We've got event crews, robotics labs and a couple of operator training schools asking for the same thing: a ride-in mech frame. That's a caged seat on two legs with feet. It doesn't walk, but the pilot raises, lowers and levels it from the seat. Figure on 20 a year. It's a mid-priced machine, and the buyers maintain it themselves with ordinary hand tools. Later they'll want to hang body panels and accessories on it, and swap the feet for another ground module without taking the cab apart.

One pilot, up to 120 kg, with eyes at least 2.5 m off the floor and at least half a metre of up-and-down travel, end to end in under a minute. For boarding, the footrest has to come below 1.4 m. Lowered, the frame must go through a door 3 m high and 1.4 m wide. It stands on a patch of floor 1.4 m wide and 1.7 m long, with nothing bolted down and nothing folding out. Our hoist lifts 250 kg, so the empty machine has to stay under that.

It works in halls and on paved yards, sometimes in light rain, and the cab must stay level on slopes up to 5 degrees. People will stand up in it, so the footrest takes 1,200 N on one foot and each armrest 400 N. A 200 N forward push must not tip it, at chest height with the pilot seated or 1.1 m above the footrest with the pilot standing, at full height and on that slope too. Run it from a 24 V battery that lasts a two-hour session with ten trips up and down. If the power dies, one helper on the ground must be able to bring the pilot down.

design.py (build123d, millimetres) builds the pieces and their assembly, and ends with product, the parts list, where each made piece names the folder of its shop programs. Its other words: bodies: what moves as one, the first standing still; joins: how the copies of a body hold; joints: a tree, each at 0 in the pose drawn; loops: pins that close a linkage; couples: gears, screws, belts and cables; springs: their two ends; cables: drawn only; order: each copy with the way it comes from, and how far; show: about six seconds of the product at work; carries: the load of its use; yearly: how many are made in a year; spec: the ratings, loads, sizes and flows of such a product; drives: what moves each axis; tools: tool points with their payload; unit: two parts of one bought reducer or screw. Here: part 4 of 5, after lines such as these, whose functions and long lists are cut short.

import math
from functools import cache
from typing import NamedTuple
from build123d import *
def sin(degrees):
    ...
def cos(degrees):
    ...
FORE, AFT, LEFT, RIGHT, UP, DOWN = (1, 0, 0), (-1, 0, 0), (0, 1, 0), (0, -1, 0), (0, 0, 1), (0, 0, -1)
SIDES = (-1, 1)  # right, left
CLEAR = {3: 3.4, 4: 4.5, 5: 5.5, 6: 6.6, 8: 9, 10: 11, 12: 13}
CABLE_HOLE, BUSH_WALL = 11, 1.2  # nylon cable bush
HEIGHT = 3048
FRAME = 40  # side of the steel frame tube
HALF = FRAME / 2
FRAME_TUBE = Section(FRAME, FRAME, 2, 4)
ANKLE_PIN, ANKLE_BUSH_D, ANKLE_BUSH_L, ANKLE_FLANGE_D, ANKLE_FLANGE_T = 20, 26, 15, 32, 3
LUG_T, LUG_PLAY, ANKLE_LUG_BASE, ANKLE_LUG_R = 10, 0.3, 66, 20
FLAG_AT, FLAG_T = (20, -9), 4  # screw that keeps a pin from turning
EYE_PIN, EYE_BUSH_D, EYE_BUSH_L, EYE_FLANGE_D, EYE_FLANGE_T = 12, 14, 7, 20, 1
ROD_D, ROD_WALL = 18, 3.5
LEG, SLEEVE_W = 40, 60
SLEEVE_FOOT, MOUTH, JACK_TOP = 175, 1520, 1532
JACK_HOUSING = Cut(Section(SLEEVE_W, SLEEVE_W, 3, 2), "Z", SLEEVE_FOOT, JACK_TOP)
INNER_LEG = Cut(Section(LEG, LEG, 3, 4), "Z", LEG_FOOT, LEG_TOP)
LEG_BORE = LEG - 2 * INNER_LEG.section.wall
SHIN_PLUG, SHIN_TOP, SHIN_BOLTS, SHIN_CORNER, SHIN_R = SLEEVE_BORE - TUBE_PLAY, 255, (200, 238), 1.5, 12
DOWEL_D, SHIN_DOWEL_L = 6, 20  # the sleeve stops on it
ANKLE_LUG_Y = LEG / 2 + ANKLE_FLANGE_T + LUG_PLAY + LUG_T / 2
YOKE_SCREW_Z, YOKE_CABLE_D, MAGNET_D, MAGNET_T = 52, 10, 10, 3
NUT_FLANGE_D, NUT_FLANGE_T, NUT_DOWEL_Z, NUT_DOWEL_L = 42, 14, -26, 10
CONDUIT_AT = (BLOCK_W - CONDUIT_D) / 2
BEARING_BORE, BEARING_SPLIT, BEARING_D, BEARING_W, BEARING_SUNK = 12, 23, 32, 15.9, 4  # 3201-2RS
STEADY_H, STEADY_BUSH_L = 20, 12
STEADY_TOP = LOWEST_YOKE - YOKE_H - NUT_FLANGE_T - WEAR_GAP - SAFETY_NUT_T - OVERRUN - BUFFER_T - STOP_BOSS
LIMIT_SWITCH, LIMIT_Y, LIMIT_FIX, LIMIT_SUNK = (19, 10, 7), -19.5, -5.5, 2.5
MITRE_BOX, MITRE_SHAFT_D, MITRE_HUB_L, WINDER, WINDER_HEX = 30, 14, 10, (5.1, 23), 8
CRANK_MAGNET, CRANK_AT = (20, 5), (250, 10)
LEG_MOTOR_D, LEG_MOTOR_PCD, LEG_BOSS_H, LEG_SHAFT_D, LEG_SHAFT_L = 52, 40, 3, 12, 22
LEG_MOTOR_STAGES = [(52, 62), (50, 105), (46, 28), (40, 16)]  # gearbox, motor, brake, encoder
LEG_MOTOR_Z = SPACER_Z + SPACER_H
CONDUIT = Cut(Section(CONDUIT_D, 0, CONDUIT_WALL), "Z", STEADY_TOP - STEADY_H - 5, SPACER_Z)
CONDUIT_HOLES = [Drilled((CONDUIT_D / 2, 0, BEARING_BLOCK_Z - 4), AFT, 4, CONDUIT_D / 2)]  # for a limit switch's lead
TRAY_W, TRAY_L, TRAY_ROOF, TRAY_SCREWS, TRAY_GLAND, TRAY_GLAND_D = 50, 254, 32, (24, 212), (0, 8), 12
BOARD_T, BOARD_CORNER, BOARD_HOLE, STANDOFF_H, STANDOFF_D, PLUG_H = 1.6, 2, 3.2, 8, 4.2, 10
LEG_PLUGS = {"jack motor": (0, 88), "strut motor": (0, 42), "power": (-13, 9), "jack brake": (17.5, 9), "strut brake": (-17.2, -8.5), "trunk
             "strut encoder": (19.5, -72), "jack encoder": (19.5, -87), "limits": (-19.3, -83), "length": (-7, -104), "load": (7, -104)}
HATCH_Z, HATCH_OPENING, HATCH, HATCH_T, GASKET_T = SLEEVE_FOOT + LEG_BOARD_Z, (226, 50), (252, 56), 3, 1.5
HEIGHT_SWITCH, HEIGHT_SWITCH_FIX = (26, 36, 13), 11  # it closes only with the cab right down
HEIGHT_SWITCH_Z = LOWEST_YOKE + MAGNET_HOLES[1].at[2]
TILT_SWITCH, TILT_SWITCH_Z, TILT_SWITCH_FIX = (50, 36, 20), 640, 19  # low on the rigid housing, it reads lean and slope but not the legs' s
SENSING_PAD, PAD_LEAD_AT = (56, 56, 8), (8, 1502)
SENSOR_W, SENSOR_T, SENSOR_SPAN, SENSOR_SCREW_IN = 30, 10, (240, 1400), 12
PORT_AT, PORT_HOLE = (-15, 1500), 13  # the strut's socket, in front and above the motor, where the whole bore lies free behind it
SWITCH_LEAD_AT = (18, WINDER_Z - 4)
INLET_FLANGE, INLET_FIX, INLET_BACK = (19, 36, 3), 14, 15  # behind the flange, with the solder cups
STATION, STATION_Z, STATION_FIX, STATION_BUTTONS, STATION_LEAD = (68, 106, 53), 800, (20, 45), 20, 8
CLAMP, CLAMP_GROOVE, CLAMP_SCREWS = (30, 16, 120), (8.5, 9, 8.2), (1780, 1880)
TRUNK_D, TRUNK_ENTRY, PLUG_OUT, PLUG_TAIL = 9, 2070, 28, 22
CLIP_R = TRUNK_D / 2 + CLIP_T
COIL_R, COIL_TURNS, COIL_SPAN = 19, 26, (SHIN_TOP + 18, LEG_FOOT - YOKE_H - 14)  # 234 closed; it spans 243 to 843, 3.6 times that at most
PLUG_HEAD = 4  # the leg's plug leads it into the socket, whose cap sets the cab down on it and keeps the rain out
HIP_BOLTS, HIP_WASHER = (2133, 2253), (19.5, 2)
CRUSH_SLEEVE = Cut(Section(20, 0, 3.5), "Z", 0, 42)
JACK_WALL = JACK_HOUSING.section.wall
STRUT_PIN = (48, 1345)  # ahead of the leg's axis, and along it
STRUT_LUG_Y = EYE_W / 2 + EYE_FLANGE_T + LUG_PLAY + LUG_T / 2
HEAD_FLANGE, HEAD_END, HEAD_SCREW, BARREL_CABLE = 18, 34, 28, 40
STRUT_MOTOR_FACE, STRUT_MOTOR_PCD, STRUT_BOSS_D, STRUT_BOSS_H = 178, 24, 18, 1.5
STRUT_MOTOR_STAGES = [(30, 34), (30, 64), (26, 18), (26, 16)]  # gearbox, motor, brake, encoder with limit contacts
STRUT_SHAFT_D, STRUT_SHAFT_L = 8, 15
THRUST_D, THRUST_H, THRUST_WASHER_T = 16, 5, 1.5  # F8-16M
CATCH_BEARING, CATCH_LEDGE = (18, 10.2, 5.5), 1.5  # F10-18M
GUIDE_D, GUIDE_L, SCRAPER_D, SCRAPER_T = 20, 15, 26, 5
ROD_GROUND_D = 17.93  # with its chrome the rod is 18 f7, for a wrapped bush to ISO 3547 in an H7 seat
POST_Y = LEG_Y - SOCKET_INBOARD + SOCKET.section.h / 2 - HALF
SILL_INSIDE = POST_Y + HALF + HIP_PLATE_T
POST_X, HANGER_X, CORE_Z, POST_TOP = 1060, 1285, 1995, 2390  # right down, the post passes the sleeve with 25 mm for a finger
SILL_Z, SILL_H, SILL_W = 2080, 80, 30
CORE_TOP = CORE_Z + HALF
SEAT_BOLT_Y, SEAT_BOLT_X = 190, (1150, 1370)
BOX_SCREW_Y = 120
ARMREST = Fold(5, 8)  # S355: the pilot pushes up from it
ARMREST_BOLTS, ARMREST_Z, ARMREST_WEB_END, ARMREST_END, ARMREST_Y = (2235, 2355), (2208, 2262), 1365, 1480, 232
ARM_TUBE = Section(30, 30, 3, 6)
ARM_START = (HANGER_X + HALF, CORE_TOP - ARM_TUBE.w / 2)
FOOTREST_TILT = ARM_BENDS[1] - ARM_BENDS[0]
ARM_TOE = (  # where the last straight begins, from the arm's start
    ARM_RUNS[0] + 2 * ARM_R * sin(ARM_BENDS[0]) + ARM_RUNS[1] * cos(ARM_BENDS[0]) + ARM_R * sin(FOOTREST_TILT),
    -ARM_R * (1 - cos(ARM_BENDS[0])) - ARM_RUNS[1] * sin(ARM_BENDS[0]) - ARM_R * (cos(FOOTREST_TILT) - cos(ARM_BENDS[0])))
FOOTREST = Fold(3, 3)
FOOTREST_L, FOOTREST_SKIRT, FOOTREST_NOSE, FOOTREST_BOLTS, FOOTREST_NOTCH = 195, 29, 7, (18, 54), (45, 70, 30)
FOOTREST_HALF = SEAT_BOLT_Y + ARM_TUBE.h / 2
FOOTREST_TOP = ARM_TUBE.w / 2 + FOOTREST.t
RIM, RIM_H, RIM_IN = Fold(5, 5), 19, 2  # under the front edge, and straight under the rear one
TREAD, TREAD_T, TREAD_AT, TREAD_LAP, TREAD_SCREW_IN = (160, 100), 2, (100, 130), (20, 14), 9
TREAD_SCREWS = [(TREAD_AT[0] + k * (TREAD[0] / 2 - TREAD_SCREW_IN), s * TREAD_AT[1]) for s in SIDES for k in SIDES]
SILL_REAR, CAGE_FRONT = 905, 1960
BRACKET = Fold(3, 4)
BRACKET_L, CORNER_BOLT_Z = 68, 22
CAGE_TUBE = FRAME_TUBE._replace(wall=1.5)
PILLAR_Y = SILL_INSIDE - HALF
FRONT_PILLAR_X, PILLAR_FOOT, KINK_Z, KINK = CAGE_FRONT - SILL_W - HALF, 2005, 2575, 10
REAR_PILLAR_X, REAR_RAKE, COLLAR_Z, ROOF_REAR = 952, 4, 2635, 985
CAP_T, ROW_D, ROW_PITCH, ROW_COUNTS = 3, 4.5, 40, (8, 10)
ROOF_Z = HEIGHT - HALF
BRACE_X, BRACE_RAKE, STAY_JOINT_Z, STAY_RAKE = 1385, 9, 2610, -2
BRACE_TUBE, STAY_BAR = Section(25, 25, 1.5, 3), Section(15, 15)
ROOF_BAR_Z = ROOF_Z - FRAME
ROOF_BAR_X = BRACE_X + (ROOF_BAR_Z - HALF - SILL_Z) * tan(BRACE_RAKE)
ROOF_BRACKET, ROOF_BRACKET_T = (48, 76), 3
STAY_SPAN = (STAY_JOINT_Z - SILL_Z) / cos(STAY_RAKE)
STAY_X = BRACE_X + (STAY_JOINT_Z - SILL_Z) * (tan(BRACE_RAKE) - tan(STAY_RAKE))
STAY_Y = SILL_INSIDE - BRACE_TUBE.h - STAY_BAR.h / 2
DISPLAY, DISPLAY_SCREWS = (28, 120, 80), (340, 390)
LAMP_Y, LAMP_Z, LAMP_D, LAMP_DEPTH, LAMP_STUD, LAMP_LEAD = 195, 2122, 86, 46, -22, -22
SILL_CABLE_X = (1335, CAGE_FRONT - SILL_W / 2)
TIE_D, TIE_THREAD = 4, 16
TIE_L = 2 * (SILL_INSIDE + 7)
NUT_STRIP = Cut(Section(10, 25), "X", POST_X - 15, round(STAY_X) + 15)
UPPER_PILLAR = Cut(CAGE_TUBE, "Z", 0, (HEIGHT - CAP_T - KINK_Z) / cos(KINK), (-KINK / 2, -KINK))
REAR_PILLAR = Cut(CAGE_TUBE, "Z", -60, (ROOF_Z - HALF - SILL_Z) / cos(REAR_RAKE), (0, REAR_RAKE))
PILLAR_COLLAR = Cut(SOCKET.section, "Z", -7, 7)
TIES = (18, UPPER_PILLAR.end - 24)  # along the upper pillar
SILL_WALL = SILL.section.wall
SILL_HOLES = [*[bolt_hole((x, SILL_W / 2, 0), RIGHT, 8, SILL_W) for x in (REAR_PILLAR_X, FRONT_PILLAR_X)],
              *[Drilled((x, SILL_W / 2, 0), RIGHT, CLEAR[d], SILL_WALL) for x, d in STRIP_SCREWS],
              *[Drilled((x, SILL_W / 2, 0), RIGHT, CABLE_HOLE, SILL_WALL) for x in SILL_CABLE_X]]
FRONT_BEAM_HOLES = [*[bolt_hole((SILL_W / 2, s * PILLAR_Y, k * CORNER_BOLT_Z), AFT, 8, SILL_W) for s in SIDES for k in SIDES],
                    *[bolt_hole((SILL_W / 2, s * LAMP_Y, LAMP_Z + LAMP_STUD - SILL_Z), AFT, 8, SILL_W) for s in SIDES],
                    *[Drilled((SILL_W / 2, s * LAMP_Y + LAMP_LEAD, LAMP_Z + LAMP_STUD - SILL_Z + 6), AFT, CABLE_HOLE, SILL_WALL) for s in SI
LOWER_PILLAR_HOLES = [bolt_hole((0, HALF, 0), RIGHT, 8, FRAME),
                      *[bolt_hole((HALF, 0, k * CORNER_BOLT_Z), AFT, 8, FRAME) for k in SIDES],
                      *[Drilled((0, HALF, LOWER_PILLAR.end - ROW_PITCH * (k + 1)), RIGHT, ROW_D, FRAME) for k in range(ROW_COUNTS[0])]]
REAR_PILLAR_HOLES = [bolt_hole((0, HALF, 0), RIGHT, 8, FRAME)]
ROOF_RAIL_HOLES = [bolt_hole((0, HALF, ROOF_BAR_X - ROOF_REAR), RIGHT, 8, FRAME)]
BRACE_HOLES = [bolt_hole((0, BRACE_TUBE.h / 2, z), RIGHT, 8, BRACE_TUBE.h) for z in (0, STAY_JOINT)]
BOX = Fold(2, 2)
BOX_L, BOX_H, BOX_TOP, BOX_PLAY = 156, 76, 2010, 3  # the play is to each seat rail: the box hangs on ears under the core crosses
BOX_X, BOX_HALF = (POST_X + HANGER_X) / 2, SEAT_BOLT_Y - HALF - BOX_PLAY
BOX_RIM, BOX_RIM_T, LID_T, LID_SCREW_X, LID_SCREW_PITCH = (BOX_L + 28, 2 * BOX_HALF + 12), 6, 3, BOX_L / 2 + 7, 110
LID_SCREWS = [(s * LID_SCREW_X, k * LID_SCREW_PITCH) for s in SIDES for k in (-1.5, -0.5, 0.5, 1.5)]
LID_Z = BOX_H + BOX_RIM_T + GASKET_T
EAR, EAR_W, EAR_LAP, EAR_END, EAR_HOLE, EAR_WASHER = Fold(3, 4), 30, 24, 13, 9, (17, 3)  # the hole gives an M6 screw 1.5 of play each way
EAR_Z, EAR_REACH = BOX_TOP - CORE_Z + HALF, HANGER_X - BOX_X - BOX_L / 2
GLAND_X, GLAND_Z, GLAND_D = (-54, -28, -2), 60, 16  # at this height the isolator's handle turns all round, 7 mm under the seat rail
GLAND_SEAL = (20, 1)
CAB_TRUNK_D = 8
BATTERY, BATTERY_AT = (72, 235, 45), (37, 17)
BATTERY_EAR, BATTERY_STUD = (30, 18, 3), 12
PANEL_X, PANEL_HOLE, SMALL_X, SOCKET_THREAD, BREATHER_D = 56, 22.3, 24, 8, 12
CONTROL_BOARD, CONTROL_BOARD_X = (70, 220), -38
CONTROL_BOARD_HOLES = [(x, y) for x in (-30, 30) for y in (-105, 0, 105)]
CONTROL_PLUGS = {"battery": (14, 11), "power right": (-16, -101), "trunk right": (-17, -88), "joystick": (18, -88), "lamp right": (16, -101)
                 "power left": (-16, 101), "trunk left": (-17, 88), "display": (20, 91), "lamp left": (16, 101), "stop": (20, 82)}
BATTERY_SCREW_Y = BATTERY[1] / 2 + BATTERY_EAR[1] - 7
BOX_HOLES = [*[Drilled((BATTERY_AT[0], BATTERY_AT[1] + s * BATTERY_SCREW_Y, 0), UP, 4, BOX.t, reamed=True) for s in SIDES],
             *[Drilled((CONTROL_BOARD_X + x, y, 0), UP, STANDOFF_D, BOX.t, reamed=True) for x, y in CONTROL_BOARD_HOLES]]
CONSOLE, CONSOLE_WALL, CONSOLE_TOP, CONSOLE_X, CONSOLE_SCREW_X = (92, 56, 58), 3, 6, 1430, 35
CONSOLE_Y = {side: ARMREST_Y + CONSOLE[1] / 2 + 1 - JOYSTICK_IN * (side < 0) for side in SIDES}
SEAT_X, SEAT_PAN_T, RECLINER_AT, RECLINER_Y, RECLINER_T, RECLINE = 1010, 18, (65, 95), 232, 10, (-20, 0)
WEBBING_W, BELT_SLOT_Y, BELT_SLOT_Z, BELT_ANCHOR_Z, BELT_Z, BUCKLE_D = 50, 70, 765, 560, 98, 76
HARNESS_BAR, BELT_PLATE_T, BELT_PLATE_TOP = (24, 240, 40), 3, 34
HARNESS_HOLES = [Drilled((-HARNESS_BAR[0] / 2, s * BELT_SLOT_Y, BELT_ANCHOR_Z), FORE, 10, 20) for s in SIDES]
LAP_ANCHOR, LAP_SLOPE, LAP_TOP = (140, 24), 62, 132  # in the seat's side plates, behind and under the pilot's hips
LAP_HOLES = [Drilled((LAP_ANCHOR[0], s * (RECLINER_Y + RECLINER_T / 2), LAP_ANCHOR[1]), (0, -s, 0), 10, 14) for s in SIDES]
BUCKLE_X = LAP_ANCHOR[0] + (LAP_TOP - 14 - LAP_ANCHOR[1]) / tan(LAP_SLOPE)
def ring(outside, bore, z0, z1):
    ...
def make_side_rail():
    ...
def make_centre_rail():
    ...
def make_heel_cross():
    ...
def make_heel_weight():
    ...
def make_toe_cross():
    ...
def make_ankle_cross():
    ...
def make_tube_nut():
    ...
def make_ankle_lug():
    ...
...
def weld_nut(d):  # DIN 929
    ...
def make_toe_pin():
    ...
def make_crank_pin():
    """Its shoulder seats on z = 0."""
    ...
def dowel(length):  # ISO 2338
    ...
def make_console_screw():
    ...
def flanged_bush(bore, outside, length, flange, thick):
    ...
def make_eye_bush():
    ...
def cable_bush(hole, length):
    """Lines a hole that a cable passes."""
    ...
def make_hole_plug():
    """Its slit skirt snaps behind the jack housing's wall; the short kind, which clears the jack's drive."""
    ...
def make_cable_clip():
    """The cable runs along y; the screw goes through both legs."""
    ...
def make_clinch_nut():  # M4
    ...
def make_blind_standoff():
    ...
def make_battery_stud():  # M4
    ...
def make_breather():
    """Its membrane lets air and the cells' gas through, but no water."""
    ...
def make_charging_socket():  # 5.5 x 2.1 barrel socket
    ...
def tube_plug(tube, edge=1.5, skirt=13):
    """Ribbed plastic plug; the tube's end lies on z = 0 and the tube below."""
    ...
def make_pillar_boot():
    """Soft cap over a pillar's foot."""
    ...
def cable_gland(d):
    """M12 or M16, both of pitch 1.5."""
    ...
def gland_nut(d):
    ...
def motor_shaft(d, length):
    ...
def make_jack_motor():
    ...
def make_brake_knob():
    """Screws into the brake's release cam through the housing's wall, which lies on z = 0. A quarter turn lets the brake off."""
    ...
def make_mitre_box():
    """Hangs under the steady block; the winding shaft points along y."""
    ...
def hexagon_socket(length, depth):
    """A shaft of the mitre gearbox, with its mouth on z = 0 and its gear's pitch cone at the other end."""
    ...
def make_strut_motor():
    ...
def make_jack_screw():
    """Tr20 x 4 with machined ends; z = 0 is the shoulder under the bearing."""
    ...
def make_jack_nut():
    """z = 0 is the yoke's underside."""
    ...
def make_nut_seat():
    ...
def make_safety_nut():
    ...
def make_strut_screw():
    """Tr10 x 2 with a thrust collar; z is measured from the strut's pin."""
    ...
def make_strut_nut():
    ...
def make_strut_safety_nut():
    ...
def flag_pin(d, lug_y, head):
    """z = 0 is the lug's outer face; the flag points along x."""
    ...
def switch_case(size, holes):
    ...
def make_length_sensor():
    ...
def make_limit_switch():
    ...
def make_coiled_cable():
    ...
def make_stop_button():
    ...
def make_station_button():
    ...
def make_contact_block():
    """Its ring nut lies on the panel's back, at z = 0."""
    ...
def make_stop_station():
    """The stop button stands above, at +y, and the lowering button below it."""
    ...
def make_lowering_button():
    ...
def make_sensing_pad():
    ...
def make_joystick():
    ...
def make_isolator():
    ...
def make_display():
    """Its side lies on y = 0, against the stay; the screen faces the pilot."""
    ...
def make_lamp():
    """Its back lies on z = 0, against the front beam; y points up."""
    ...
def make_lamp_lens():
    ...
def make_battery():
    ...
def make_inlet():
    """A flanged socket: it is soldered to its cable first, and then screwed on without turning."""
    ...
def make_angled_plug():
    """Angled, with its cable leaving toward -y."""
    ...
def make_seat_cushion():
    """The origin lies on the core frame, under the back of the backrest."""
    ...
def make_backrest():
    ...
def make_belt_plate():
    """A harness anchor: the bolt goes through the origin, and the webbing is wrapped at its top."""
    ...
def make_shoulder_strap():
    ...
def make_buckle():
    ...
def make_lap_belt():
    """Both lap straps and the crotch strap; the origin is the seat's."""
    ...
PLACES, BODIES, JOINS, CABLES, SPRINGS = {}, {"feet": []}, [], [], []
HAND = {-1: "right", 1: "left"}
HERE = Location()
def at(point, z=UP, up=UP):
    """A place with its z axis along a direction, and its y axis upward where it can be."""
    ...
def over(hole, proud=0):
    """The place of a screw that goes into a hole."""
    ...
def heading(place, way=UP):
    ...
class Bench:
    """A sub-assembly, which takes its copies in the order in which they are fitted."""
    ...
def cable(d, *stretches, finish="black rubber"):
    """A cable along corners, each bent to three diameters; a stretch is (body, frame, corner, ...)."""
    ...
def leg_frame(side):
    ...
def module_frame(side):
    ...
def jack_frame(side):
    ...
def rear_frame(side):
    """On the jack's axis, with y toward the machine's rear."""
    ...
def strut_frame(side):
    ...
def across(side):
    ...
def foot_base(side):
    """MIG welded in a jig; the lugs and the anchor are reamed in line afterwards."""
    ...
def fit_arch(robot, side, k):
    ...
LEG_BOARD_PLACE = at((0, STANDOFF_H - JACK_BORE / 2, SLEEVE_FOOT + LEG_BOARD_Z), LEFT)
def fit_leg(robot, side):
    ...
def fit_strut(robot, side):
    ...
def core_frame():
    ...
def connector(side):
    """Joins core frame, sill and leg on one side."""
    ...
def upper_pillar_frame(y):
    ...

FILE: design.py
def side_frame(side):
    bench = Bench(f"{HAND[side]} side frame", Pos(0, side * PILLAR_Y, 0), "cab")
    rake = Pos(REAR_PILLAR_X, 0, SILL_Z) * Rot(0, REAR_RAKE, 0)
    rear = bench.fit_tube("Rear pillar", REAR_PILLAR_HOLES, rake)
    bench.fit("Pillar collar", rake * Pos(PILLAR_COLLAR.section.w / 2 - PILLAR_COLLAR.section.wall - HALF, 0, COLLAR_Z - SILL_Z), travel=HEIGHT - COLLAR_Z, weld=rear)
    rail = bench.fit_tube("Roof rail", ROOF_RAIL_HOLES, at((ROOF_REAR, 0, ROOF_Z), FORE, RIGHT), UP, 20, weld=rear)
    upper = bench.fit("Upper pillar", upper_pillar_frame(0), FORE, 20, weld=rail)
    lower = bench.fit_tube("Lower pillar", LOWER_PILLAR_HOLES, Pos(FRONT_PILLAR_X, 0, SILL_Z), DOWN, 20, weld=upper)
    bench.fit("Pillar cap", Pos(FRONT_PILLAR_X - UPPER_PILLAR.end * sin(KINK), 0, HEIGHT - CAP_T), UP, 10, weld=upper)
    bench.fit("Cage plug", at((ROOF_REAR, 0, ROOF_Z), AFT), travel=20, press=rail)
    return bench, [(lower, bench.frame * Pos(FRONT_PILLAR_X, 0, PILLAR_FOOT)), (rear, bench.frame * rake * Pos(0, 0, REAR_PILLAR.start))]


def brace_frame(side):
    return Pos(BRACE_X, side * (SILL_INSIDE - BRACE_TUBE.h / 2), SILL_Z) * Rot(0, BRACE_RAKE, 0)


def stay_frame(side):
    return Pos(STAY_X, side * STAY_Y, SILL_Z) * Rot(0, STAY_RAKE, 0)


def sill(side):
    """The left sill is the right one turned over."""
    bench = Bench(f"{HAND[side]} sill", Pos(0, side * (SILL_INSIDE + SILL_W / 2), SILL_Z) * Rot(180 * (side > 0), 0, 0), "cab")
    beam = bench.fit("Sill")
    bench.fit("Nut strip", Pos(0, SILL_W / 2 - SILL_WALL - NUT_STRIP.section.w / 2, 0), AFT, NUT_STRIP.end - SILL_REAR + 10)
    bench.sleeves("Beam", SILL_HOLES, HERE, glue=beam)
    bench.fit("Long cable bush", over(SILL_HOLES[-2]), travel=20, press=beam)  # it also keeps the strip in line until the bolts are in
    bench.fit("Cable bush", over(SILL_HOLES[-1]), travel=8, press=beam)
    return bench


def roof_hoop():
    """Stainless, TIG welded."""
    hoop = Bench("roof hoop", HERE, "cab")
    bar = hoop.fit("Roof bar", Pos(ROOF_BAR_X, 0, ROOF_BAR_Z))
    for s in SIDES:
        hoop.fit_tube("Brace", BRACE_HOLES, brace_frame(s), DOWN, 20, "Brace", weld=bar)
        hoop.fit("Roof bracket", at((ROOF_BAR_X, s * SILL_INSIDE, ROOF_Z - HALF - 4), across(s)), travel=10, weld=bar)
    return hoop


FOOTREST_FRAME = Pos(ARM_START[0] + ARM_TOE[0], 0, ARM_START[1] + ARM_TOE[1]) * Rot(0, -FOOTREST_TILT, 0)


def footrest():
    rest = Bench("footrest", FOOTREST_FRAME, "cab")
    tray, under = rest.fit("Footrest"), FOOTREST_TOP - FOOTREST.t
    rest.fit("Footrest rim", Pos(0, 0, under), DOWN, 40, weld=tray)
    rest.fit("Footrest rib", Pos(RIM_IN, 0, under), DOWN, 40, weld=tray)
    rest.fit_all("Tread plate", [Pos(TREAD_AT[0], s * TREAD_AT[1], FOOTREST_TOP) for s in SIDES], 10)
    rest.bolts(4, 12, TREAD_T + FOOTREST.t, [Pos(x, y, FOOTREST_TOP + TREAD_T) for x, y in TREAD_SCREWS])
    return rest


BOX_FRAME = Pos(BOX_X, 0, BOX_TOP) * Rot(0, 180, 0)
CONTROL_BOARD_PLACE = Pos(CONTROL_BOARD_X, 0, STANDOFF_H)


def control_box():
    bench = Bench("control box", BOX_FRAME, "cab")
    box = bench.fit("Box")
    ends = [bench.fit(f"{HAND[s].title()} box end", at((0, s * (BOX_HALF - BOX.t / 2), 0), RIGHT), across(s), 10, weld=box) for s in SIDES]  # TIG, all round
    bench.fit("Box rim", Pos(0, 0, BOX_H), travel=10, weld=[box, *ends])
    for k in SIDES:
        for s in SIDES:
            bench.fit("Box ear", Pos(k * BOX_L / 2, s * BOX_SCREW_Y, EAR_Z) * Rot(0, 0, 180 * (k < 0)), (k, 0, 0), 20, weld=box)
    posts = [CONTROL_BOARD_PLACE * Pos(x, y, 0) for x, y in CONTROL_BOARD_HOLES]
    bench.put([bench.copy("Blind standoff", post * Pos(0, 0, -STANDOFF_H), press=box) for post in posts], DOWN, 15)
    bench.put([bench.copy("Battery stud", Pos(hole.at), press=box) for hole in BOX_HOLES[:2]], DOWN, 15)

    def wall(side, x):
        return at((x, side * BOX_HALF, GLAND_Z), across(side))

    inside, glands = at((0, 0, -BOX.t), DOWN), [*[wall(s, x) for s in SIDES for x in GLAND_X], wall(1, PANEL_X)]
    bench.fit_all("Gland seal", glands, 10)
    bench.fit_all("Gland", [place * Pos(0, 0, GLAND_SEAL[1]) for place in glands], 15)
    bench.fit_all("Gland nut", [place * inside for place in glands], 12)
    bench.fit("Charging socket", wall(1, SMALL_X), travel=20)
    bench.fit("Socket nut", wall(1, SMALL_X) * inside, travel=16)
    bench.fit("Breather", wall(-1, SMALL_X), travel=12)
    bench.fit("Sensor gland nut", wall(-1, SMALL_X) * inside, travel=12)
    bench.fit("Isolator", wall(-1, PANEL_X), travel=20)
    bench.fit("Isolator block", wall(-1, PANEL_X) * Pos(0, 0, -BOX.t), LEFT, 16)
    bench.fit("Control board", CONTROL_BOARD_PLACE, travel=LID_Z)
    bench.screws("Button screw", 3, 5, [post * Pos(0, 0, BOARD_T) for post in posts])
    battery = Pos(*BATTERY_AT, BOX.t)
    bench.fit("Battery", battery, travel=LID_Z)
    bench.nuts(4, [battery * Pos(0, s * BATTERY_SCREW_Y, BATTERY_EAR[2]) for s in SIDES])
    return bench


def console(side):
    bench = Bench(f"{HAND[side]} console", Pos(CONSOLE_X, side * CONSOLE_Y[side], ARMREST_Z[1]), "cab")
    bench.fit("Console")
    bench.fit("Stop button" if side > 0 else "Joystick", Pos(0, 0, CONSOLE[2]), travel=20)
    bench.fit("Stop block" if side > 0 else "Joystick base", Pos(0, 0, CONSOLE[2] - CONSOLE_TOP), DOWN, CONSOLE[2])
    return bench


def cab():
    bench = Bench("cab", HERE, "cab")
    bench.take(core_frame())
    bench.take(control_box(), DOWN, 100)
    ears = [at((x, s * BOX_SCREW_Y, CORE_Z - HALF - EAR.t), DOWN) for x in (POST_X, HANGER_X) for s in SIDES]
    bench.fit_all("Ear washer", ears, 10)
    bench.screws("Button screw", 6, 10, [place * Pos(0, 0, EAR_WASHER[1]) for place in ears])
    for s in SIDES:
        bench.take(connector(s), across(s), 60)
        bench.screws("Button screw", 10, 60, [at((x, s * (POST_Y + HALF), CORE_Z), across(s)) for x in (POST_X, HANGER_X)])
        shelf = bench.fit(f"{HAND[s].title()} armrest", Pos(POST_X, s * (POST_Y + HALF), ARMREST_BOLTS[0]), UP, 200)
        bench.bolts(8, 60, ARMREST.t + FRAME, [at((POST_X, s * (POST_Y + HALF + ARMREST.t), z), across(s)) for z in ARMREST_BOLTS])
        bench.fit("Cable bush", Pos(CONSOLE_X, s * CONSOLE_Y[s], ARMREST_Z[1]), travel=8, press=shelf)
        bench.take(console(s), UP, 20)
        bench.fit_all("Console screw", [at((CONSOLE_X + k * CONSOLE_SCREW_X, s * CONSOLE_Y[s], ARMREST_Z[1] - ARMREST.t), DOWN) for k in SIDES], 20)
    for s in SIDES:
        bench.take(sill(s), across(s), 20)
        bench.screws("Cap screw", 10, 70, [at((x, s * (POST_Y - HALF), SILL_Z), across(-s)) for x in (POST_X, HANGER_X)], 200)
        if s < 0:  # the second sill closes on its end
            front = Pos(CAGE_FRONT - SILL_W / 2, 0, SILL_Z)
            bench.sleeves("Beam", FRONT_BEAM_HOLES, front, glue=bench.fit("Front beam", front, LEFT, 20))
    bench.take(roof_hoop(), UP, 420)
    bench.screws("Button screw", 8, 40, [brace_frame(s) * at((0, -s * BRACE_TUBE.h / 2, 0), across(-s)) for s in SIDES])
    for s in SIDES:
        frame, feet = side_frame(s)
        bench.take(frame, UP, 1100)
        flip, outside = Rot(180 * (s > 0), 0, 0), s * (SILL_INSIDE + SILL_W)
        bench.fit("Corner bracket", Pos(CAGE_FRONT, outside, SILL_Z) * flip, (1, s, 0), 20)
        bench.fit("End bracket", Pos(SILL_REAR - BRACKET.r, outside, SILL_Z) * flip * Rot(0, 180, 0), (-1, s, 0), 20)
        bench.bolts(8, 90, BRACKET.t + SILL_W + FRAME, [*[at((x, outside + s * BRACKET.t, SILL_Z), across(s)) for x in (REAR_PILLAR_X, FRONT_PILLAR_X)],
                                                        *[at((CAGE_FRONT + BRACKET.t, s * PILLAR_Y, SILL_Z + k * CORNER_BOLT_Z), FORE) for k in SIDES]])
        bench.bolts(8, 55, ROOF_BRACKET_T + FRAME, [at((ROOF_BAR_X, s * (SILL_INSIDE + ROOF_BRACKET_T), ROOF_Z), across(s))])
        for pillar, end in feet:
            bench.fit("Pillar boot", end, heading(end, DOWN), 20, press=pillar)
        stay = stay_frame(s)
        bench.fit("Stay spacer", stay * at((0, s * STAY_BAR.h / 2, 0), across(s)), UP, 60)
        bench.fit("Stay", stay, FORE, 100)
        bench.screws("Button screw", 8, 55, [stay * at((0, -s * STAY_BAR.h / 2, 0), across(-s))])
        bench.bolts(8, 55, STAY_BAR.h + BRACE_TUBE.h, [stay * at((0, -s * STAY_BAR.h / 2, STAY_SPAN), across(-s))])
    for z in TIES:
        bench.fit("Tie", upper_pillar_frame(0) * Pos(0, 0, z), LEFT, TIE_L + 10)
        bench.nuts(TIE_D, [upper_pillar_frame(0) * at((0, s * SILL_INSIDE, z), across(s)) for s in SIDES])
    bench.fit("Display", DISPLAY_PLACE, RIGHT, 20)
    bench.screws("Button screw", 5, 25, [stay_frame(1) * at((0, STAY_BAR.h / 2, z), LEFT) for z in DISPLAY_SCREWS])
    rest = footrest()
    bench.take(rest, heading(rest.frame), 50)
    bench.bolts(8, 45, FOOTREST.t + ARM_TUBE.h, [rest.frame * at((x, s * (FOOTREST_HALF + FOOTREST.t), 0), across(s)) for s in SIDES for x in FOOTREST_BOLTS])
    for s in SIDES:
        lamp = at((CAGE_FRONT, s * LAMP_Y, LAMP_Z), FORE)
        bench.put([bench.copy("Lamp", lamp), bench.copy("Lamp lens", lamp)], FORE, 50)
        bench.nuts(8, [lamp * at((0, LAMP_STUD, -SILL_W), DOWN)])
    return bench


SEAT_FRAME = Pos(SEAT_X, 0, CORE_TOP)
DISPLAY_PLACE = stay_frame(1) * Pos(0, -STAY_BAR.h / 2, sum(DISPLAY_SCREWS) / 2)


def seat():
    bench = Bench("seat", SEAT_FRAME, "backrest")
    bench.put([bench.copy("Seat cushion", HERE, "cab"), bench.copy("Backrest", HERE)])
    bench.fit_all("Belt plate", [over(hole) for hole in HARNESS_HOLES], 10)
    bench.screws("Button screw", 10, 20, [over(hole, BELT_PLATE_T) for hole in HARNESS_HOLES])
    laps = [at(hole.at, -Vector(hole.way), (cos(LAP_SLOPE), 0, sin(LAP_SLOPE))) for hole in LAP_HOLES]
    bench.fit_all("Belt plate", laps, 10, body="cab")
    bench.screws("Button screw", 10, 16, [place * Pos(0, 0, BELT_PLATE_T) for place in laps], body="cab")
    bench.put([bench.copy("Shoulder strap", Pos(0, s * BELT_SLOT_Y, 0)) for s in SIDES], in_place="threaded")
    return bench


def build():
    robot = Bench("robot", HERE, "cab")
    for side in SIDES:
        robot.take(foot_base(side), across(side), 100 * (side > 0))
        fit_leg(robot, side)
        fit_strut(robot, side)
        for k in SIDES:
            fit_arch(robot, side, k)
    robot.take(cab(), heading(leg_frame(1)), 450)
    for side in SIDES:
        sleeves = [module_frame(side) * at((0, -LEG_BORE / 2, z), LEFT) for z in HIP_BOLTS]
        robot.fit_all("Crush sleeve", sleeves, CRUSH_SLEEVE.end + 5)
        bolts = [place * Pos(0, 0, CRUSH_SLEEVE.end) for place in sleeves]
        robot.fit_all("Hip washer", bolts, 10)
        robot.screws("Cap screw", 12, 60, [place * Pos(0, 0, HIP_WASHER[1]) for place in bolts])
    robot.take(seat(), AFT, 750)
    for x, length, grip in zip(SEAT_BOLT_X, (55, 45), (FRAME, ARM_TUBE.w)):
        robot.screws("Button screw", 8, length, [at((x, s * SEAT_BOLT_Y, CORE_TOP - grip), DOWN) for s in SIDES], 200)
    robot.put([robot.copy("Lap belt", SEAT_FRAME)], in_place="threaded")
    robot.fit("Buckle", SEAT_FRAME * Pos(BUCKLE_X, 0, BELT_Z), travel=60)
    for side in SIDES:
        plug = module_frame(side) * at((0, LEG / 2, TRUNK_ENTRY), LEFT)
        robot.put([robot.copy("Trunk plug", plug)], path=[heading(plug, (0, 0, 12)), heading(plug, (0, -150, 0))])
    robot.fit("Box gasket", BOX_FRAME * Pos(0, 0, LID_Z - GASKET_T), travel=30)  # last, when every lead is plugged in
    robot.fit("Box lid", BOX_FRAME * Pos(0, 0, LID_Z), travel=30)
    robot.screws("Button screw", 4, 10, [BOX_FRAME * Pos(x, y, LID_Z + LID_T) for x, y in LID_SCREWS])
    return robot.steps


ORDER = build()


# ---------------------------------------------------------------- wiring
def wire_leg(side):
    leg, module, jack, front = f"leg {HAND[side]}", module_frame(side), jack_frame(side), -side
    way, top, (port_y, port_z) = CONDUIT_AT, LEG_MOTOR_Z + sum(length for _, length in LEG_MOTOR_STAGES), PORT_AT
    past_roof, under = side * 18, CONDUIT.start - 16

    def plug(name, out):
        return leg, rear_frame(side) * LEG_BOARD_PLACE, (*LEG_PLUGS[name], PLUG_H), (*LEG_PLUGS[name], out)

    def into_conduit(x, y):
        """Behind the tray's roof, beside the mitre gearbox, and into a conduit's foot."""
        return (past_roof, y, SLEEVE_FOOT + TRAY_L - 22), *([(past_roof, y, under)] if x * side < 0 else []), (x, y, under)

    def branches(names, y):
        """The thin cores of a lead leave its sheath behind the hatch."""
        for name in names:
            cable(3, plug(name, 36), (leg, jack, (past_roof, y, SLEEVE_FOOT + TRAY_L - 22)))

    groove, clipped = (CLAMP_GROOVE[0], LEG_BORE / 2 - TRUNK_D / 2), SHIN_TOP + CLIP_R
    cable(TRUNK_D, ("cab", module, (0, LEG / 2 - INLET_BACK, TRUNK_ENTRY), (0, -10, TRUNK_ENTRY - 10), (*groove, CLAMP_SCREWS[1] + 60), (*groove, CLAMP_SCREWS[0] - 60),
                    (0, 0, CLAMP_SCREWS[0] - 200), (0, 0, COIL_SPAN[1] + 6), (COIL_R, 0, COIL_SPAN[1])))
    for name, d in (("power", 6), ("trunk", 4)):
        cable(d, plug(name, 30), (leg, module, (0, -SLEEVE_W / 2 - 14, clipped), (0, 8, clipped), (COIL_R, 0, COIL_SPAN[0])))
    # One lead of 7 mm to each motor, with the cores of its brake and sensors
    cable(7, plug("jack motor", 36), (leg, jack, *into_conduit(way, way), (way, way, top + 26), (0, 0, top + 26), (0, 0, top)))
    branches(("jack brake", "jack encoder"), way)
    # The strut's lead comes up the rear conduit, and bends forward over the motor into its socket
    cable(7, plug("strut motor", 36), (leg, jack, *into_conduit(side * way, -way), (side * way, -way, port_z), (front * (SLEEVE_W / 2 - INLET_BACK), port_y, port_z)))
    branches(("strut brake", "strut encoder", "load"), -way)
    tail, head, pin = (front * (SLEEVE_W / 2 + PLUG_OUT), port_y, port_z - PLUG_TAIL), STRUT_LUG_Y + LUG_T / 2 + 12, STRUT_PIN[1]
    beside = (front * (SLEEVE_W / 2 + 10), STRUT_LUG_Y + LUG_T / 2 + 8)  # down past the inboard lug, and up into the barrel from a drip loop
    cable(6, (leg, jack, tail, (*tail[:2], tail[2] - 25), (*beside, pin + 55), (*beside, pin - 70), (beside[0], 0, pin - 90)),
          (f"barrel {HAND[side]}", strut_frame(side), (-32, 0, -BARREL_CABLE), (0, 0, -BARREL_CABLE), (0, 0, sum(length for _, length in STRUT_MOTOR_STAGES) - STRUT_MOTOR_FACE)))
    cable(3, (leg, jack, tail, (*tail[:2], tail[2] - 25), (front * STRUT_PIN[0], -head - 10, pin + 50), (front * STRUT_PIN[0], -head - 10, pin), (front * STRUT_PIN[0], -head, pin)))
    # The front conduit takes the leads of the upper limit switch and the sensing pad; the lower switch's lead goes down the free corner
    high, low, (pad_y, pad_z), pad_top = CONDUIT_HOLES[0].at[2], STEADY_TOP + 4, PAD_LEAD_AT, JACK_TOP + PLUG_HEAD + SENSING_PAD[2] / 2
    cable(3, plug("limits", 22), (leg, jack, *into_conduit(front * (way - 2.2), -way), (front * (way - 2.2), -way, high), (front * LIMIT_SWITCH[0] / 2, -way, high)))
    cable(3, plug("limits", 22), (leg, jack, *into_conduit(-way - 2, way + 2), (-way - 2, way + 2, low), (-way - 2, LIMIT_Y + 9, low), (-LIMIT_SWITCH[0] / 2, LIMIT_Y, low)))
    loop = side * (SLEEVE_W / 2 + 34)
    cable(3, plug("limits", 22), (leg, jack, *into_conduit(front * (way + 2), -way), (front * (way + 2), -way, top - 12), (front * (way + 2), pad_y, top + 3), (0, pad_y, pad_z), (loop, pad_y, pad_z),
                                  (loop, pad_y, pad_z + 22), (side * (SLEEVE_W / 2 + 12), pad_y, pad_top), (side * SENSING_PAD[0] / 2, pad_y, pad_top)))
    (y, z), outside = SWITCH_LEAD_AT, side * (SLEEVE_W / 2 + 11)
    out = (past_roof, y - 2, z - 30), (past_roof, y - 2, z), (outside, y - 2, z)
    if side > 0:
        end = STATION_Z - STATION[1] / 2
        cable(5, plug("loop", 30), (leg, jack, *out, (outside, y, z + 40), (outside, 0, end - 40), (outside, 0, end + 20), (SLEEVE_W / 2 + STATION[2] - 3, 0, STATION_Z)))
    else:
        end, flank = HEIGHT_SWITCH_Z - HEIGHT_SWITCH[1] / 2, TILT_SWITCH_Z - TILT_SWITCH[0] / 2
        cable(4, plug("loop", 30), (leg, jack, *out, (outside, y, end - 24), (outside + 3, 8, end)))
        cable(4, plug("loop", 30), (leg, jack, *out, (outside, y + 2, z + 40), (outside, y + 2, flank - 24), (outside, 8, flank)))
    below, sensor = SLEEVE_FOOT - 40, SLEEVE_W / 2 + SENSOR_T / 2
    cable(4, plug("length", 27), (leg, rear_frame(side), (*TRAY_GLAND, SLEEVE_FOOT + 12), (*TRAY_GLAND, below)), (leg, module, (sensor, -SLEEVE_W / 2, below), (sensor, 0, below), (sensor, 0, SENSOR_SPAN[0])))


def wire_cab():
    board, glands = BOX_FRAME * CONTROL_BOARD_PLACE, BOX_TOP - GLAND_Z

    def out_of_box(name, side, gland):
        """From a plug of the control board, out through a gland."""
        x, y = CONTROL_PLUGS[name]
        return [("cab", board, (x, y, PLUG_H), (x, y, GLAND_Z - STANDOFF_H)), ("cab", BOX_FRAME, (gland, side * (BOX_HALF - 30), GLAND_Z), (gland, side * (BOX_HALF + 55), GLAND_Z))]

    def to_armrest(side, aside=0):
        x, y, low = HANGER_X - HALF - 16 + aside, side * (CONSOLE_Y[1] + 6), ARMREST_Z[1] - 24
        return "cab", HERE, (x - 30, y, glands), (x, y, glands), (x, y, low), (CONSOLE_X - 60, y, low)

    terminal, switch, clear = BATTERY_AT[1] - BATTERY[1] / 2, BOX.t + 38 - BOX_HALF, BOX.t + BATTERY[2] + 12
    x, y = CONTROL_BOARD_X + CONTROL_PLUGS["battery"][0], CONTROL_PLUGS["battery"][1]
    cable(4, ("cab", BOX_FRAME, (PANEL_X + 8, terminal, 36), (PANEL_X + 8, switch, GLAND_Z - 8)), finish="red rubber")
    cable(4, ("cab", BOX_FRAME, (PANEL_X - 8, switch, clear), (PANEL_X - 8, switch + 24, clear), (x, switch + 60, clear), (x, y - 2.5, clear), (x, y - 2.5, STANDOFF_H + PLUG_H)), finish="red rubber")
    cable(4, ("cab", BOX_FRAME, (BATTERY_AT[0] - 24, terminal, 36), (BATTERY_AT[0] - 24, terminal - 16, 36), (x + 6, terminal - 16, 52), (x + 6, y + 2.5, 52), (x, y + 2.5, 40), (x, y + 2.5, STANDOFF_H + PLUG_H)))
    cable(4, ("cab", BOX_FRAME, (SMALL_X, terminal + BATTERY[1], 30), (SMALL_X, BOX_HALF - 22, 30), (SMALL_X, BOX_HALF - 22, GLAND_Z), (SMALL_X, BOX_HALF - 13, GLAND_Z)))
    for s in SIDES:
        tail = LEG / 2 + PLUG_OUT
        inside, (body, frame, gland, outside) = out_of_box(f"power {HAND[s]}", s, GLAND_X[0])
        cable(CAB_TRUNK_D, inside, (body, frame, gland, outside), ("cab", module_frame(s), (0, tail, TRUNK_ENTRY - PLUG_TAIL - 30), (0, tail, TRUNK_ENTRY - PLUG_TAIL)))
        cable(4, out_of_box(f"trunk {HAND[s]}", s, GLAND_X[0])[0], (body, frame, gland, (gland[0], s * BOX_HALF, GLAND_Z)))  # runs on in the trunk's sheath
        cable(4, *out_of_box("stop" if s > 0 else "joystick", s, GLAND_X[1]), to_armrest(s), ("cab", Pos(CONSOLE_X, s * CONSOLE_Y[s], ARMREST_Z[1]), (0, 0, -24), (0, 0, CONSOLE[2] - CONSOLE_TOP - 38)))
        sill, lead = s * (SILL_INSIDE + SILL_W - 9), s * LAMP_Y + LAMP_LEAD
        cable(4, *out_of_box(f"lamp {HAND[s]}", s, GLAND_X[2]),
              ("cab", HERE, (SILL_CABLE_X[0], s * (BOX_HALF + 55), glands), (SILL_CABLE_X[0], s * POST_Y, glands), (SILL_CABLE_X[0], s * POST_Y, SILL_Z), (SILL_CABLE_X[0], sill, SILL_Z),
               (SILL_CABLE_X[0] + 30, sill, SILL_Z + 20), (SILL_CABLE_X[1] - 18, sill, SILL_Z + 20), (SILL_CABLE_X[1], sill, SILL_Z), (SILL_CABLE_X[1], lead, SILL_Z),
               (SILL_CABLE_X[1], lead, LAMP_Z + LAMP_STUD + 6), (CAGE_FRONT, lead, LAMP_Z + LAMP_STUD + 6)))
    beside = -STAY_BAR.h / 2 - 5
    cable(4, *out_of_box("display", 1, PANEL_X), to_armrest(1, -6), ("cab", stay_frame(1), (0, beside, ARMREST_Z[1] - 24 - SILL_Z), (0, beside, sum(DISPLAY_SCREWS) / 2 - DISPLAY[2] / 2)))


for hand in SIDES:
    wire_leg(hand)
wire_cab()


def copies(name, piece):
    return [place * piece for place in PLACES[name]]


if __name__ == "__main__":
    assembly = Compound(children=[
        *copies("Side rail", make_side_rail()),  # Side rail
        *copies("Centre rail", make_centre_rail()),  # Centre rail
        *copies("Heel cross", make_heel_cross()),  # Heel cross
        *copies("Heel weight", make_heel_weight()),  # Heel weight
        *copies("Ankle cross", make_ankle_cross()),  # Ankle cross
        *copies("Toe cross", make_toe_cross()),  # Toe cross
        *copies("Tube nut", make_tube_nut()),  # Tube nut
        *copies("Ankle lug", make_ankle_lug()),  # Ankle lug
        *copies("Strut anchor", make_strut_anchor()),  # Strut anchor
        *copies("Anchor rib", make_anchor_rib()),  # Anchor rib
        *copies("Arch top", make_arch_top()),  # Arch top
        *copies("Arch side", make_arch_side()),  # Arch side
        *copies("Toe shoe", make_toe_shoe()),  # Toe shoe
        *copies("Toe ramp", make_toe_ramp()),  # Toe ramp
        *copies("Shoe cheek", make_shoe_cheek()),  # Shoe cheek
        *copies("Shoe rib", make_shoe_rib()),  # Shoe rib
        *copies("Toe pad", make_toe_pad()),  # Toe pad
        *copies("Heel pad", make_heel_pad()),  # Heel pad
        *copies("Heel block", make_heel_block()),  # Heel block
        *copies("Shin", make_shin()),  # Shin
        *copies("Sleeve", make_sleeve()),  # Sleeve
        *copies("Jack housing", make_jack_housing()),  # Jack housing
        *copies("Left jack housing", make_left_jack_housing()),  # Left jack housing
        *copies("Hatch", make_hatch()),  # Hatch
        *copies("Hatch gasket", make_hatch_gasket()),  # Hatch gasket
        *copies("Conduit", make_conduit()),  # Conduit
        *copies("Strut lug", make_strut_lug()),  # Strut lug
        *copies("Short cover", make_short_cover()),  # Short cover
        *copies("Long cover", make_long_cover()),  # Long cover
        *copies("Window guard", make_window_guard()),  # Window guard
        *copies("Inner leg", make_inner_leg()),  # Inner leg
        *copies("Crush sleeve", make_crush_sleeve()),  # Crush sleeve
        *copies("Wear pad", make_wear_pad()),  # Wear pad
        *copies("Mouth wiper", make_mouth_wiper()),  # Mouth wiper
        *copies("Yoke", make_yoke()),  # Yoke

        *copies("Bearing block", make_bearing_block()),  # Bearing block
        *copies("Steady block", make_steady_block()),  # Steady block
        *copies("Motor spacer", make_motor_spacer()),  # Motor spacer
        *copies("Jack coupling", make_jack_coupling()),  # Jack coupling
        *copies("Buffer", make_buffer()),  # Buffer
        *copies("Top buffer", make_top_buffer()),  # Top buffer
        *copies("End buffer", make_end_buffer()),  # End buffer
        *copies("Cable clamp", make_cable_clamp()),  # Cable clamp
        *copies("Board tray", make_board_tray()),  # Board tray
        *copies("Leg board", make_leg_board()),  # Leg board
        *copies("Crank arm", make_crank_arm()),  # Crank arm
        *copies("Crank key", make_crank_key()),  # Crank key
        *copies("Crank bar", make_crank_bar()),  # Crank bar
        *copies("Strut head", make_strut_head()),  # Strut head
        *copies("Strut barrel", make_strut_barrel()),  # Strut barrel
        *copies("Thrust carrier", make_thrust_carrier()),  # Thrust carrier
        *copies("Strut coupling", make_strut_coupling()),  # Strut coupling
        *copies("Piston", make_piston()),  # Piston
        *copies("Strut rod", make_strut_rod()),  # Strut rod
        *copies("Knuckle", make_knuckle()),  # Knuckle
        *copies("Toe bar", make_toe_bar()),  # Toe bar
        *copies("Hip socket", make_hip_socket()),  # Hip socket
        *copies("Hip cap", make_hip_cap()),  # Hip cap
        *copies("Hip plate", make_hip_plate()),  # Hip plate
        *copies("Post", make_post()),  # Post
        *copies("Hanger", make_hanger()),  # Hanger
        *copies("Core cross", make_core_cross()),  # Core cross
        *copies("Core stub", make_core_stub()),  # Core stub
        *copies("Core nut", make_core_nut()),  # Core nut
        *copies("Seat rail", make_seat_rail()),  # Seat rail
        *copies("Footrest arm", make_footrest_arm()),  # Footrest arm
        *copies("Arm plate", make_arm_plate()),  # Arm plate
        *copies("Footrest", make_footrest()),  # Footrest
        *copies("Footrest rim", make_footrest_rim()),  # Footrest rim
        *copies("Footrest rib", make_footrest_rib()),  # Footrest rib
        *copies("Tread plate", make_tread_plate()),  # Tread plate
        *copies("Left armrest", make_left_armrest()),  # Left armrest
        *copies("Right armrest", make_right_armrest()),  # Right armrest
        *copies("Console", make_console()),  # Console
        *copies("Sill", make_sill()),  # Sill
        *copies("Nut strip", make_nut_strip()),  # Nut strip
        *copies("Front beam", make_front_beam()),  # Front beam
        *copies("Corner bracket", make_corner_bracket()),  # Corner bracket
        *copies("End bracket", make_end_bracket()),  # End bracket
        *copies("Lower pillar", make_lower_pillar()),  # Lower pillar
        *copies("Upper pillar", make_upper_pillar()),  # Upper pillar
        *copies("Pillar cap", make_pillar_cap()),  # Pillar cap
        *copies("Rear pillar", make_rear_pillar()),  # Rear pillar
        *copies("Pillar collar", make_pillar_collar()),  # Pillar collar
        *copies("Roof rail", make_roof_rail()),  # Roof rail
        *copies("Roof bar", make_roof_bar()),  # Roof bar
        *copies("Roof bracket", make_roof_bracket()),  # Roof bracket
        *copies("Brace", make_brace()),  # Brace
        *copies("Stay", make_stay()),  # Stay
        *copies("Frame sleeve M10", make_frame_sleeve_m10()),  # Frame sleeve M10
        *copies("Frame sleeve M8", make_frame_sleeve_m8()),  # Frame sleeve M8
        *copies("Arm sleeve M8", make_arm_sleeve_m8()),  # Arm sleeve M8
        *copies("Beam sleeve M8", make_beam_sleeve_m8()),  # Beam sleeve M8
        *copies("Brace sleeve M8", make_brace_sleeve_m8()),  # Brace sleeve M8
        *copies("Tie", make_tie()),  # Tie
        *copies("Box", make_box()),  # Box
        *copies("Right box end", make_right_box_end()),  # Right box end
        *copies("Left box end", make_left_box_end()),  # Left box end
        *copies("Box rim", make_box_rim()),  # Box rim
        *copies("Box ear", make_box_ear()),  # Box ear
        *copies("Box gasket", make_box_gasket()),  # Box gasket
        *copies("Box lid", make_box_lid()),  # Box lid
        *copies("Control board", make_control_board()),  # Control board
        *copies("Jack motor", make_jack_motor()),  # Jack motor
        *copies("Jack motor shaft", motor_shaft(LEG_SHAFT_D, LEG_SHAFT_L)),  # Jack motor shaft
        *copies("Jack screw", make_jack_screw()),  # Jack screw
        *copies("Jack nut", make_jack_nut()),  # Jack nut
        *copies("Safety nut", make_safety_nut()),  # Safety nut
        *copies("Nut seat", make_nut_seat()),  # Nut seat
        *copies("Nut dowel", dowel(NUT_DOWEL_L)),  # Nut dowel
        *copies("Shin dowel", dowel(SHIN_DOWEL_L)),  # Shin dowel
        *copies("Brake knob", make_brake_knob()),  # Brake knob
        *copies("Mitre gearbox", make_mitre_box()),  # Mitre gearbox
        *copies("Mitre hub", hexagon_socket(MITRE_HUB_L, MITRE_HUB_L)),  # Mitre hub
        *copies("Winding shaft", hexagon_socket(WINDER[1] - WINDER[0], 12)),  # Winding shaft
        *copies("Crank pin", make_crank_pin()),  # Crank pin
        *copies("Crank magnet", ring(CRANK_MAGNET[0], 0, 0, CRANK_MAGNET[1])),  # Crank magnet
        *copies("Sensing pad", make_sensing_pad()),  # Sensing pad
        *copies("Height switch", switch_case(HEIGHT_SWITCH, [(0, s * HEIGHT_SWITCH_FIX) for s in SIDES])),  # Height switch
        *copies("Tilt switch", switch_case(TILT_SWITCH, [(s * TILT_SWITCH_FIX, 0) for s in SIDES])),  # Tilt switch
        *copies("Bearing outer ring", ring(BEARING_D, BEARING_SPLIT + 0.06, 0, BEARING_W)),  # Bearing outer ring
        *copies("Bearing inner ring", ring(BEARING_SPLIT, BEARING_BORE, 0, BEARING_W)),  # Bearing inner ring
        *copies("Bearing nut", make_bearing_nut()),  # Bearing nut
        *copies("Steady bush", ring(EYE_BUSH_D, BEARING_BORE + 0.04, -STEADY_BUSH_L, 0)),  # Steady bush
        *copies("Ankle bush", flanged_bush(ANKLE_PIN, ANKLE_BUSH_D, ANKLE_BUSH_L, ANKLE_FLANGE_D, ANKLE_FLANGE_T)),  # Ankle bush
        *copies("Eye bush", make_eye_bush()),  # Eye bush
        *copies("Ankle pin", flag_pin(ANKLE_PIN, ANKLE_LUG_Y, FLAG_T + 2)),  # Ankle pin
        *copies("Load pin", flag_pin(EYE_PIN, STRUT_LUG_Y, 12)),  # Load pin
        *copies("Length sensor", make_length_sensor()),  # Length sensor
        *copies("Magnet", ring(MAGNET_D, 0, 0, MAGNET_T)),  # Magnet
        *copies("Limit switch", make_limit_switch()),  # Limit switch
        *copies("Coiled cable", make_coiled_cable()),  # Coiled cable
        *copies("Trunk inlet", make_inlet()),  # Trunk inlet
        *copies("Trunk plug", make_angled_plug()),  # Trunk plug
        *copies("Strut inlet", make_inlet()),  # Strut inlet
        *copies("Strut plug", make_angled_plug()),  # Strut plug
        *copies("Sensor gland", cable_gland(TRAY_GLAND_D)),  # Sensor gland
        *copies("Sensor gland nut", gland_nut(TRAY_GLAND_D)),  # Sensor gland nut
        *copies("Jack plug", tube_plug(JACK_HOUSING.section)),  # Jack plug
        *copies("Frame plug", tube_plug(FRAME_TUBE)),  # Frame plug
        *copies("Cage plug", tube_plug(CAGE_TUBE)),  # Cage plug
        *copies("Leg plug", tube_plug(INNER_LEG.section, 3.5, 10)),  # Leg plug
        *copies("Pillar boot", make_pillar_boot()),  # Pillar boot
        *copies("Strut motor", make_strut_motor()),  # Strut motor
        *copies("Strut motor shaft", motor_shaft(STRUT_SHAFT_D, STRUT_SHAFT_L)),  # Strut motor shaft
        *copies("Strut screw", make_strut_screw()),  # Strut screw
        *copies("Strut nut", make_strut_nut()),  # Strut nut
        *copies("Strut safety nut", make_strut_safety_nut()),  # Strut safety nut
        *copies("Catch bearing", ring(*CATCH_BEARING[:2], 0, CATCH_BEARING[2])),  # Catch bearing
        *copies("Thrust race", ring(THRUST_D, STRUT_SHAFT_D + 0.2, 0, THRUST_H - THRUST_WASHER_T)),  # Thrust race
        *copies("Thrust washer", ring(THRUST_D - 0.2, STRUT_SHAFT_D, THRUST_H - THRUST_WASHER_T, THRUST_H)),  # Thrust washer
        *copies("Guide bush", ring(GUIDE_D, ROD_D, -GUIDE_L, 0)),  # Guide bush
        *copies("Scraper", ring(SCRAPER_D, ROD_GROUND_D, -SCRAPER_T, 0)),  # Scraper
        *copies("Jam nut", thin_nut(ROD_D)),  # Jam nut
        *copies("Toe pin", make_toe_pin()),  # Toe pin
        *copies("Stop station", make_stop_station()),  # Stop station
        *copies("Station button", make_station_button()),  # Station button
        *copies("Lowering button", make_lowering_button()),  # Lowering button
        *copies("Stop button", make_stop_button()),  # Stop button
        *copies("Stop block", make_contact_block()),  # Stop block
        *copies("Joystick", make_joystick()),  # Joystick
        *copies("Joystick base", make_contact_block()),  # Joystick base
        *copies("Isolator", make_isolator()),  # Isolator
        *copies("Isolator block", make_contact_block()),  # Isolator block
        *copies("Display", make_display()),  # Display
        *copies("Lamp", make_lamp()),  # Lamp
        *copies("Lamp lens", make_lamp_lens()),  # Lamp lens
        *copies("Battery", make_battery()),  # Battery
        *copies("Gland", cable_gland(GLAND_D)),  # Gland
        *copies("Gland seal", ring(GLAND_SEAL[0], GLAND_D, 0, GLAND_SEAL[1])),  # Gland seal
        *copies("Gland nut", gland_nut(GLAND_D)),  # Gland nut
        *copies("Breather", make_breather()),  # Breather
        *copies("Ear washer", ring(EAR_WASHER[0], 6.4, 0, EAR_WASHER[1])),  # Ear washer
        *copies("Battery stud", make_battery_stud()),  # Battery stud
        *copies("Blind standoff", make_blind_standoff()),  # Blind standoff
        *copies("Cable bush", cable_bush(CABLE_HOLE, ARMREST.t)),  # Cable bush
        *copies("Long cable bush", cable_bush(CABLE_HOLE, SILL_WALL + NUT_STRIP.section.w + 1)),  # Long cable bush
        *copies("Housing bush", cable_bush(PORT_HOLE, JACK_WALL)),  # Housing bush
        *copies("Hole plug", make_hole_plug()),  # Hole plug
        *copies("Cable clip", make_cable_clip()),  # Cable clip
        *copies("Clinch nut", make_clinch_nut()),  # Clinch nut
        *copies("Charging socket", make_charging_socket()),  # Charging socket
        *copies("Socket nut", thin_nut(SOCKET_THREAD)),  # Socket nut
        *copies("Standoff", ring(STANDOFF_D, 3, 0, STANDOFF_H)),  # Standoff
        *copies("Stay spacer", ring(15, CLEAR[8], 0, BRACE_TUBE.h)),  # Stay spacer
        *copies("Seat cushion", make_seat_cushion()),  # Seat cushion
        *copies("Backrest", make_backrest()),  # Backrest
        *copies("Shoulder strap", make_shoulder_strap()),  # Shoulder strap
        *copies("Lap belt", make_lap_belt()),  # Lap belt
        *copies("Buckle", make_buckle()),  # Buckle
        *copies("Belt plate", make_belt_plate()),  # Belt plate
        *copies("Weld nut", weld_nut(10)),  # Weld nut
        *copies("Hip washer", ring(HIP_WASHER[0], CLEAR[12], 0, HIP_WASHER[1])),  # Hip washer
        *copies("Console screw", make_console_screw()),  # Console screw
        *copies("Button screw M3x5", button_screw(3, 5)),  # Button screw M3x5
        *copies("Button screw M3x6", button_screw(3, 6)),  # Button screw M3x6
        *copies("Button screw M3x12", button_screw(3, 12)),  # Button screw M3x12
        *copies("Button screw M4x6 with nylon patch", button_screw(4, 6)),  # Button screw M4x6 with nylon patch
        *copies("Button screw M4x8 with nylon patch", button_screw(4, 8)),  # Button screw M4x8 with nylon patch
        *copies("Button screw M4x10 with nylon patch", button_screw(4, 10)),  # Button screw M4x10 with nylon patch
        *copies("Button screw M4x12", button_screw(4, 12)),  # Button screw M4x12
        *copies("Button screw M4x16 with nylon patch", button_screw(4, 16)),  # Button screw M4x16 with nylon patch
        *copies("Button screw M4x25", button_screw(4, 25)),  # Button screw M4x25
        *copies("Button screw M5x6 with nylon patch", button_screw(5, 6)),  # Button screw M5x6 with nylon patch
        *copies("Button screw M5x12 with nylon patch", button_screw(5, 12)),  # Button screw M5x12 with nylon patch
        *copies("Button screw M5x16 with nylon patch", button_screw(5, 16)),  # Button screw M5x16 with nylon patch
        *copies("Button screw M5x25", button_screw(5, 25)),  # Button screw M5x25
        *copies("Button screw M6x10 with nylon patch", button_screw(6, 10)),  # Button screw M6x10 with nylon patch
        *copies("Button screw M8x40", button_screw(8, 40)),  # Button screw M8x40
        *copies("Button screw M8x45", button_screw(8, 45)),  # Button screw M8x45
        *copies("Button screw M8x55", button_screw(8, 55)),  # Button screw M8x55
        *copies("Button screw M8x60", button_screw(8, 60)),  # Button screw M8x60
        *copies("Button screw M8x90", button_screw(8, 90)),  # Button screw M8x90
        *copies("Button screw M10x16 with nylon patch", button_screw(10, 16)),  # Button screw M10x16 with nylon patch
        *copies("Button screw M10x20 with nylon patch", button_screw(10, 20)),  # Button screw M10x20 with nylon patch
        *copies("Button screw M10x25 with nylon patch", button_screw(10, 25)),  # Button screw M10x25 with nylon patch
        *copies("Button screw M10x60", button_screw(10, 60)),  # Button screw M10x60
        *copies("Cap screw M3x50", cap_screw(3, 50)),  # Cap screw M3x50
        *copies("Cap screw M4x40", cap_screw(4, 40)),  # Cap screw M4x40
        *copies("Cap screw M5x100", cap_screw(5, 100)),  # Cap screw M5x100
        *copies("Cap screw M6x12 with nylon patch", cap_screw(6, 12)),  # Cap screw M6x12 with nylon patch
        *copies("Cap screw M10x55", cap_screw(10, 55)),  # Cap screw M10x55
        *copies("Cap screw M10x70", cap_screw(10, 70)),  # Cap screw M10x70
        *copies("Cap screw M12x60", cap_screw(12, 60)),  # Cap screw M12x60
        *copies("Hex bolt M10x25 with nylon patch", hex_bolt(10, 25)),  # Hex bolt M10x25 with nylon patch
        *copies("Hex bolt M10x60", hex_bolt(10, 60)),  # Hex bolt M10x60
        *copies("Lock nut M4", lock_nut(4)),  # Lock nut M4
        *copies("Lock nut M8", lock_nut(8)),  # Lock nut M8
        *copies("Lock nut M10", lock_nut(10)),  # Lock nut M10
        *copies("Set screw M4x4 with nylon patch", set_screw(4, 4)),  # Set screw M4x4 with nylon patch
        *copies("Set screw M4x6 with nylon patch", set_screw(4, 6)),  # Set screw M4x6 with nylon patch
        *copies("Set screw M6x6 with nylon patch", set_screw(6, 6)),  # Set screw M6x6 with nylon patch
        *copies("Set screw M6x8 with nylon patch", set_screw(6, 8)),  # Set screw M6x8 with nylon patch
        *copies("Set screw M8x8 with nylon patch", set_screw(8, 8)),  # Set screw M8x8 with nylon patch
    ])


# ================================================================ the product
STEEL, STRONG_STEEL, STAINLESS = "mild steel S235", "structural steel S355", "stainless steel 304"
ALUMINIUM, SHEET_ALUMINIUM, ACETAL = "aluminium 6061-T6", "aluminium 5052-H32", "acetal (POM)"
BLACK, NAVY, BASE_GREY, FRAME_GREY, CORE_GREY = "#1e1e24 paint", "#141c38 paint", "#8c8780 paint", "#808184 paint", "#3c3d42 paint"
RUBBER, PLASTIC = "black rubber", "black plastic"
STANDARDS = {"Button screw": "ISO7380", "Cap screw": "ISO4762", "Hex bolt": "ISO4017", "Set screw": "ISO4026", "Lock nut": "ISO10511"}
ON_BLACK = [f"Button screw M{size}" for size in ("4x6", "4x8", "4x10", "5x12", "10x16", "10x25")]

JACK_MOTOR = "planetary gear motor 52 mm, 24 V 200 W, suppressed, 15:1, 6 N m, with encoder and spring brake 0.4 N m with a quarter-turn release knob"
JACK_SCREW = "lead screw Tr20 x 4 with machined ends, flanged bronze nut on a ball seat, and matched steel safety nut"
MITRE_GEARBOX = "mitre gearbox 1:1, 30 mm, 10 N m, with two 8 mm hexagon sockets"
JACK_BEARING = "double-row angular contact bearing 3201-2RS, 12 x 32 x 15.9"
STRUT_MOTOR = "planetary gear motor 30 mm, 24 V 80 W, suppressed, 23:1, 330 rpm, 1.8 N m at 4 A, 3.6 N m peak at 7.5 A, with spring brake 0.1 N m and multi-turn encoder with two limit contacts"
STRUT_SCREW = "lead screw Tr10 x 2 with thrust collar, round bronze nut and matched steel safety nut"
THRUST_BEARING = "thrust ball bearing F8-16M, 8 x 16 x 5"
CONNECTOR = "circular connector M16, 2 x 20 A + 9 signal poles, keyed, with flanged socket and angled plug"
STRUT_CONNECTOR = "circular connector M16, 2 x 10 A + 10 signal poles, keyed, with flanged socket and angled plug"
STOP_BUTTON = "emergency stop button 22 mm, 40 mm head, twist release, 2 NC, 24 V 2 A"
STOP_STATION = "control station 68 x 106, IP65, with emergency stop, 40 mm head, 2 NC, and push button, 1 NO, 24 V 2 A"
JOYSTICK = "two-axis Hall joystick 22 mm with enabling button, 5 V 20 mA"
ISOLATOR = "rotary battery isolator switch 22 mm, IP65, 48 V 40 A"
LAMP = "round LED work lamp 86 mm, 24 V 9 W"
HARNESS = "five-point harness of 50 mm webbing, with rotary buckle and bolt-in anchors"
SEAT = "reclining bucket seat with latch, harness bar and lap belt anchors"
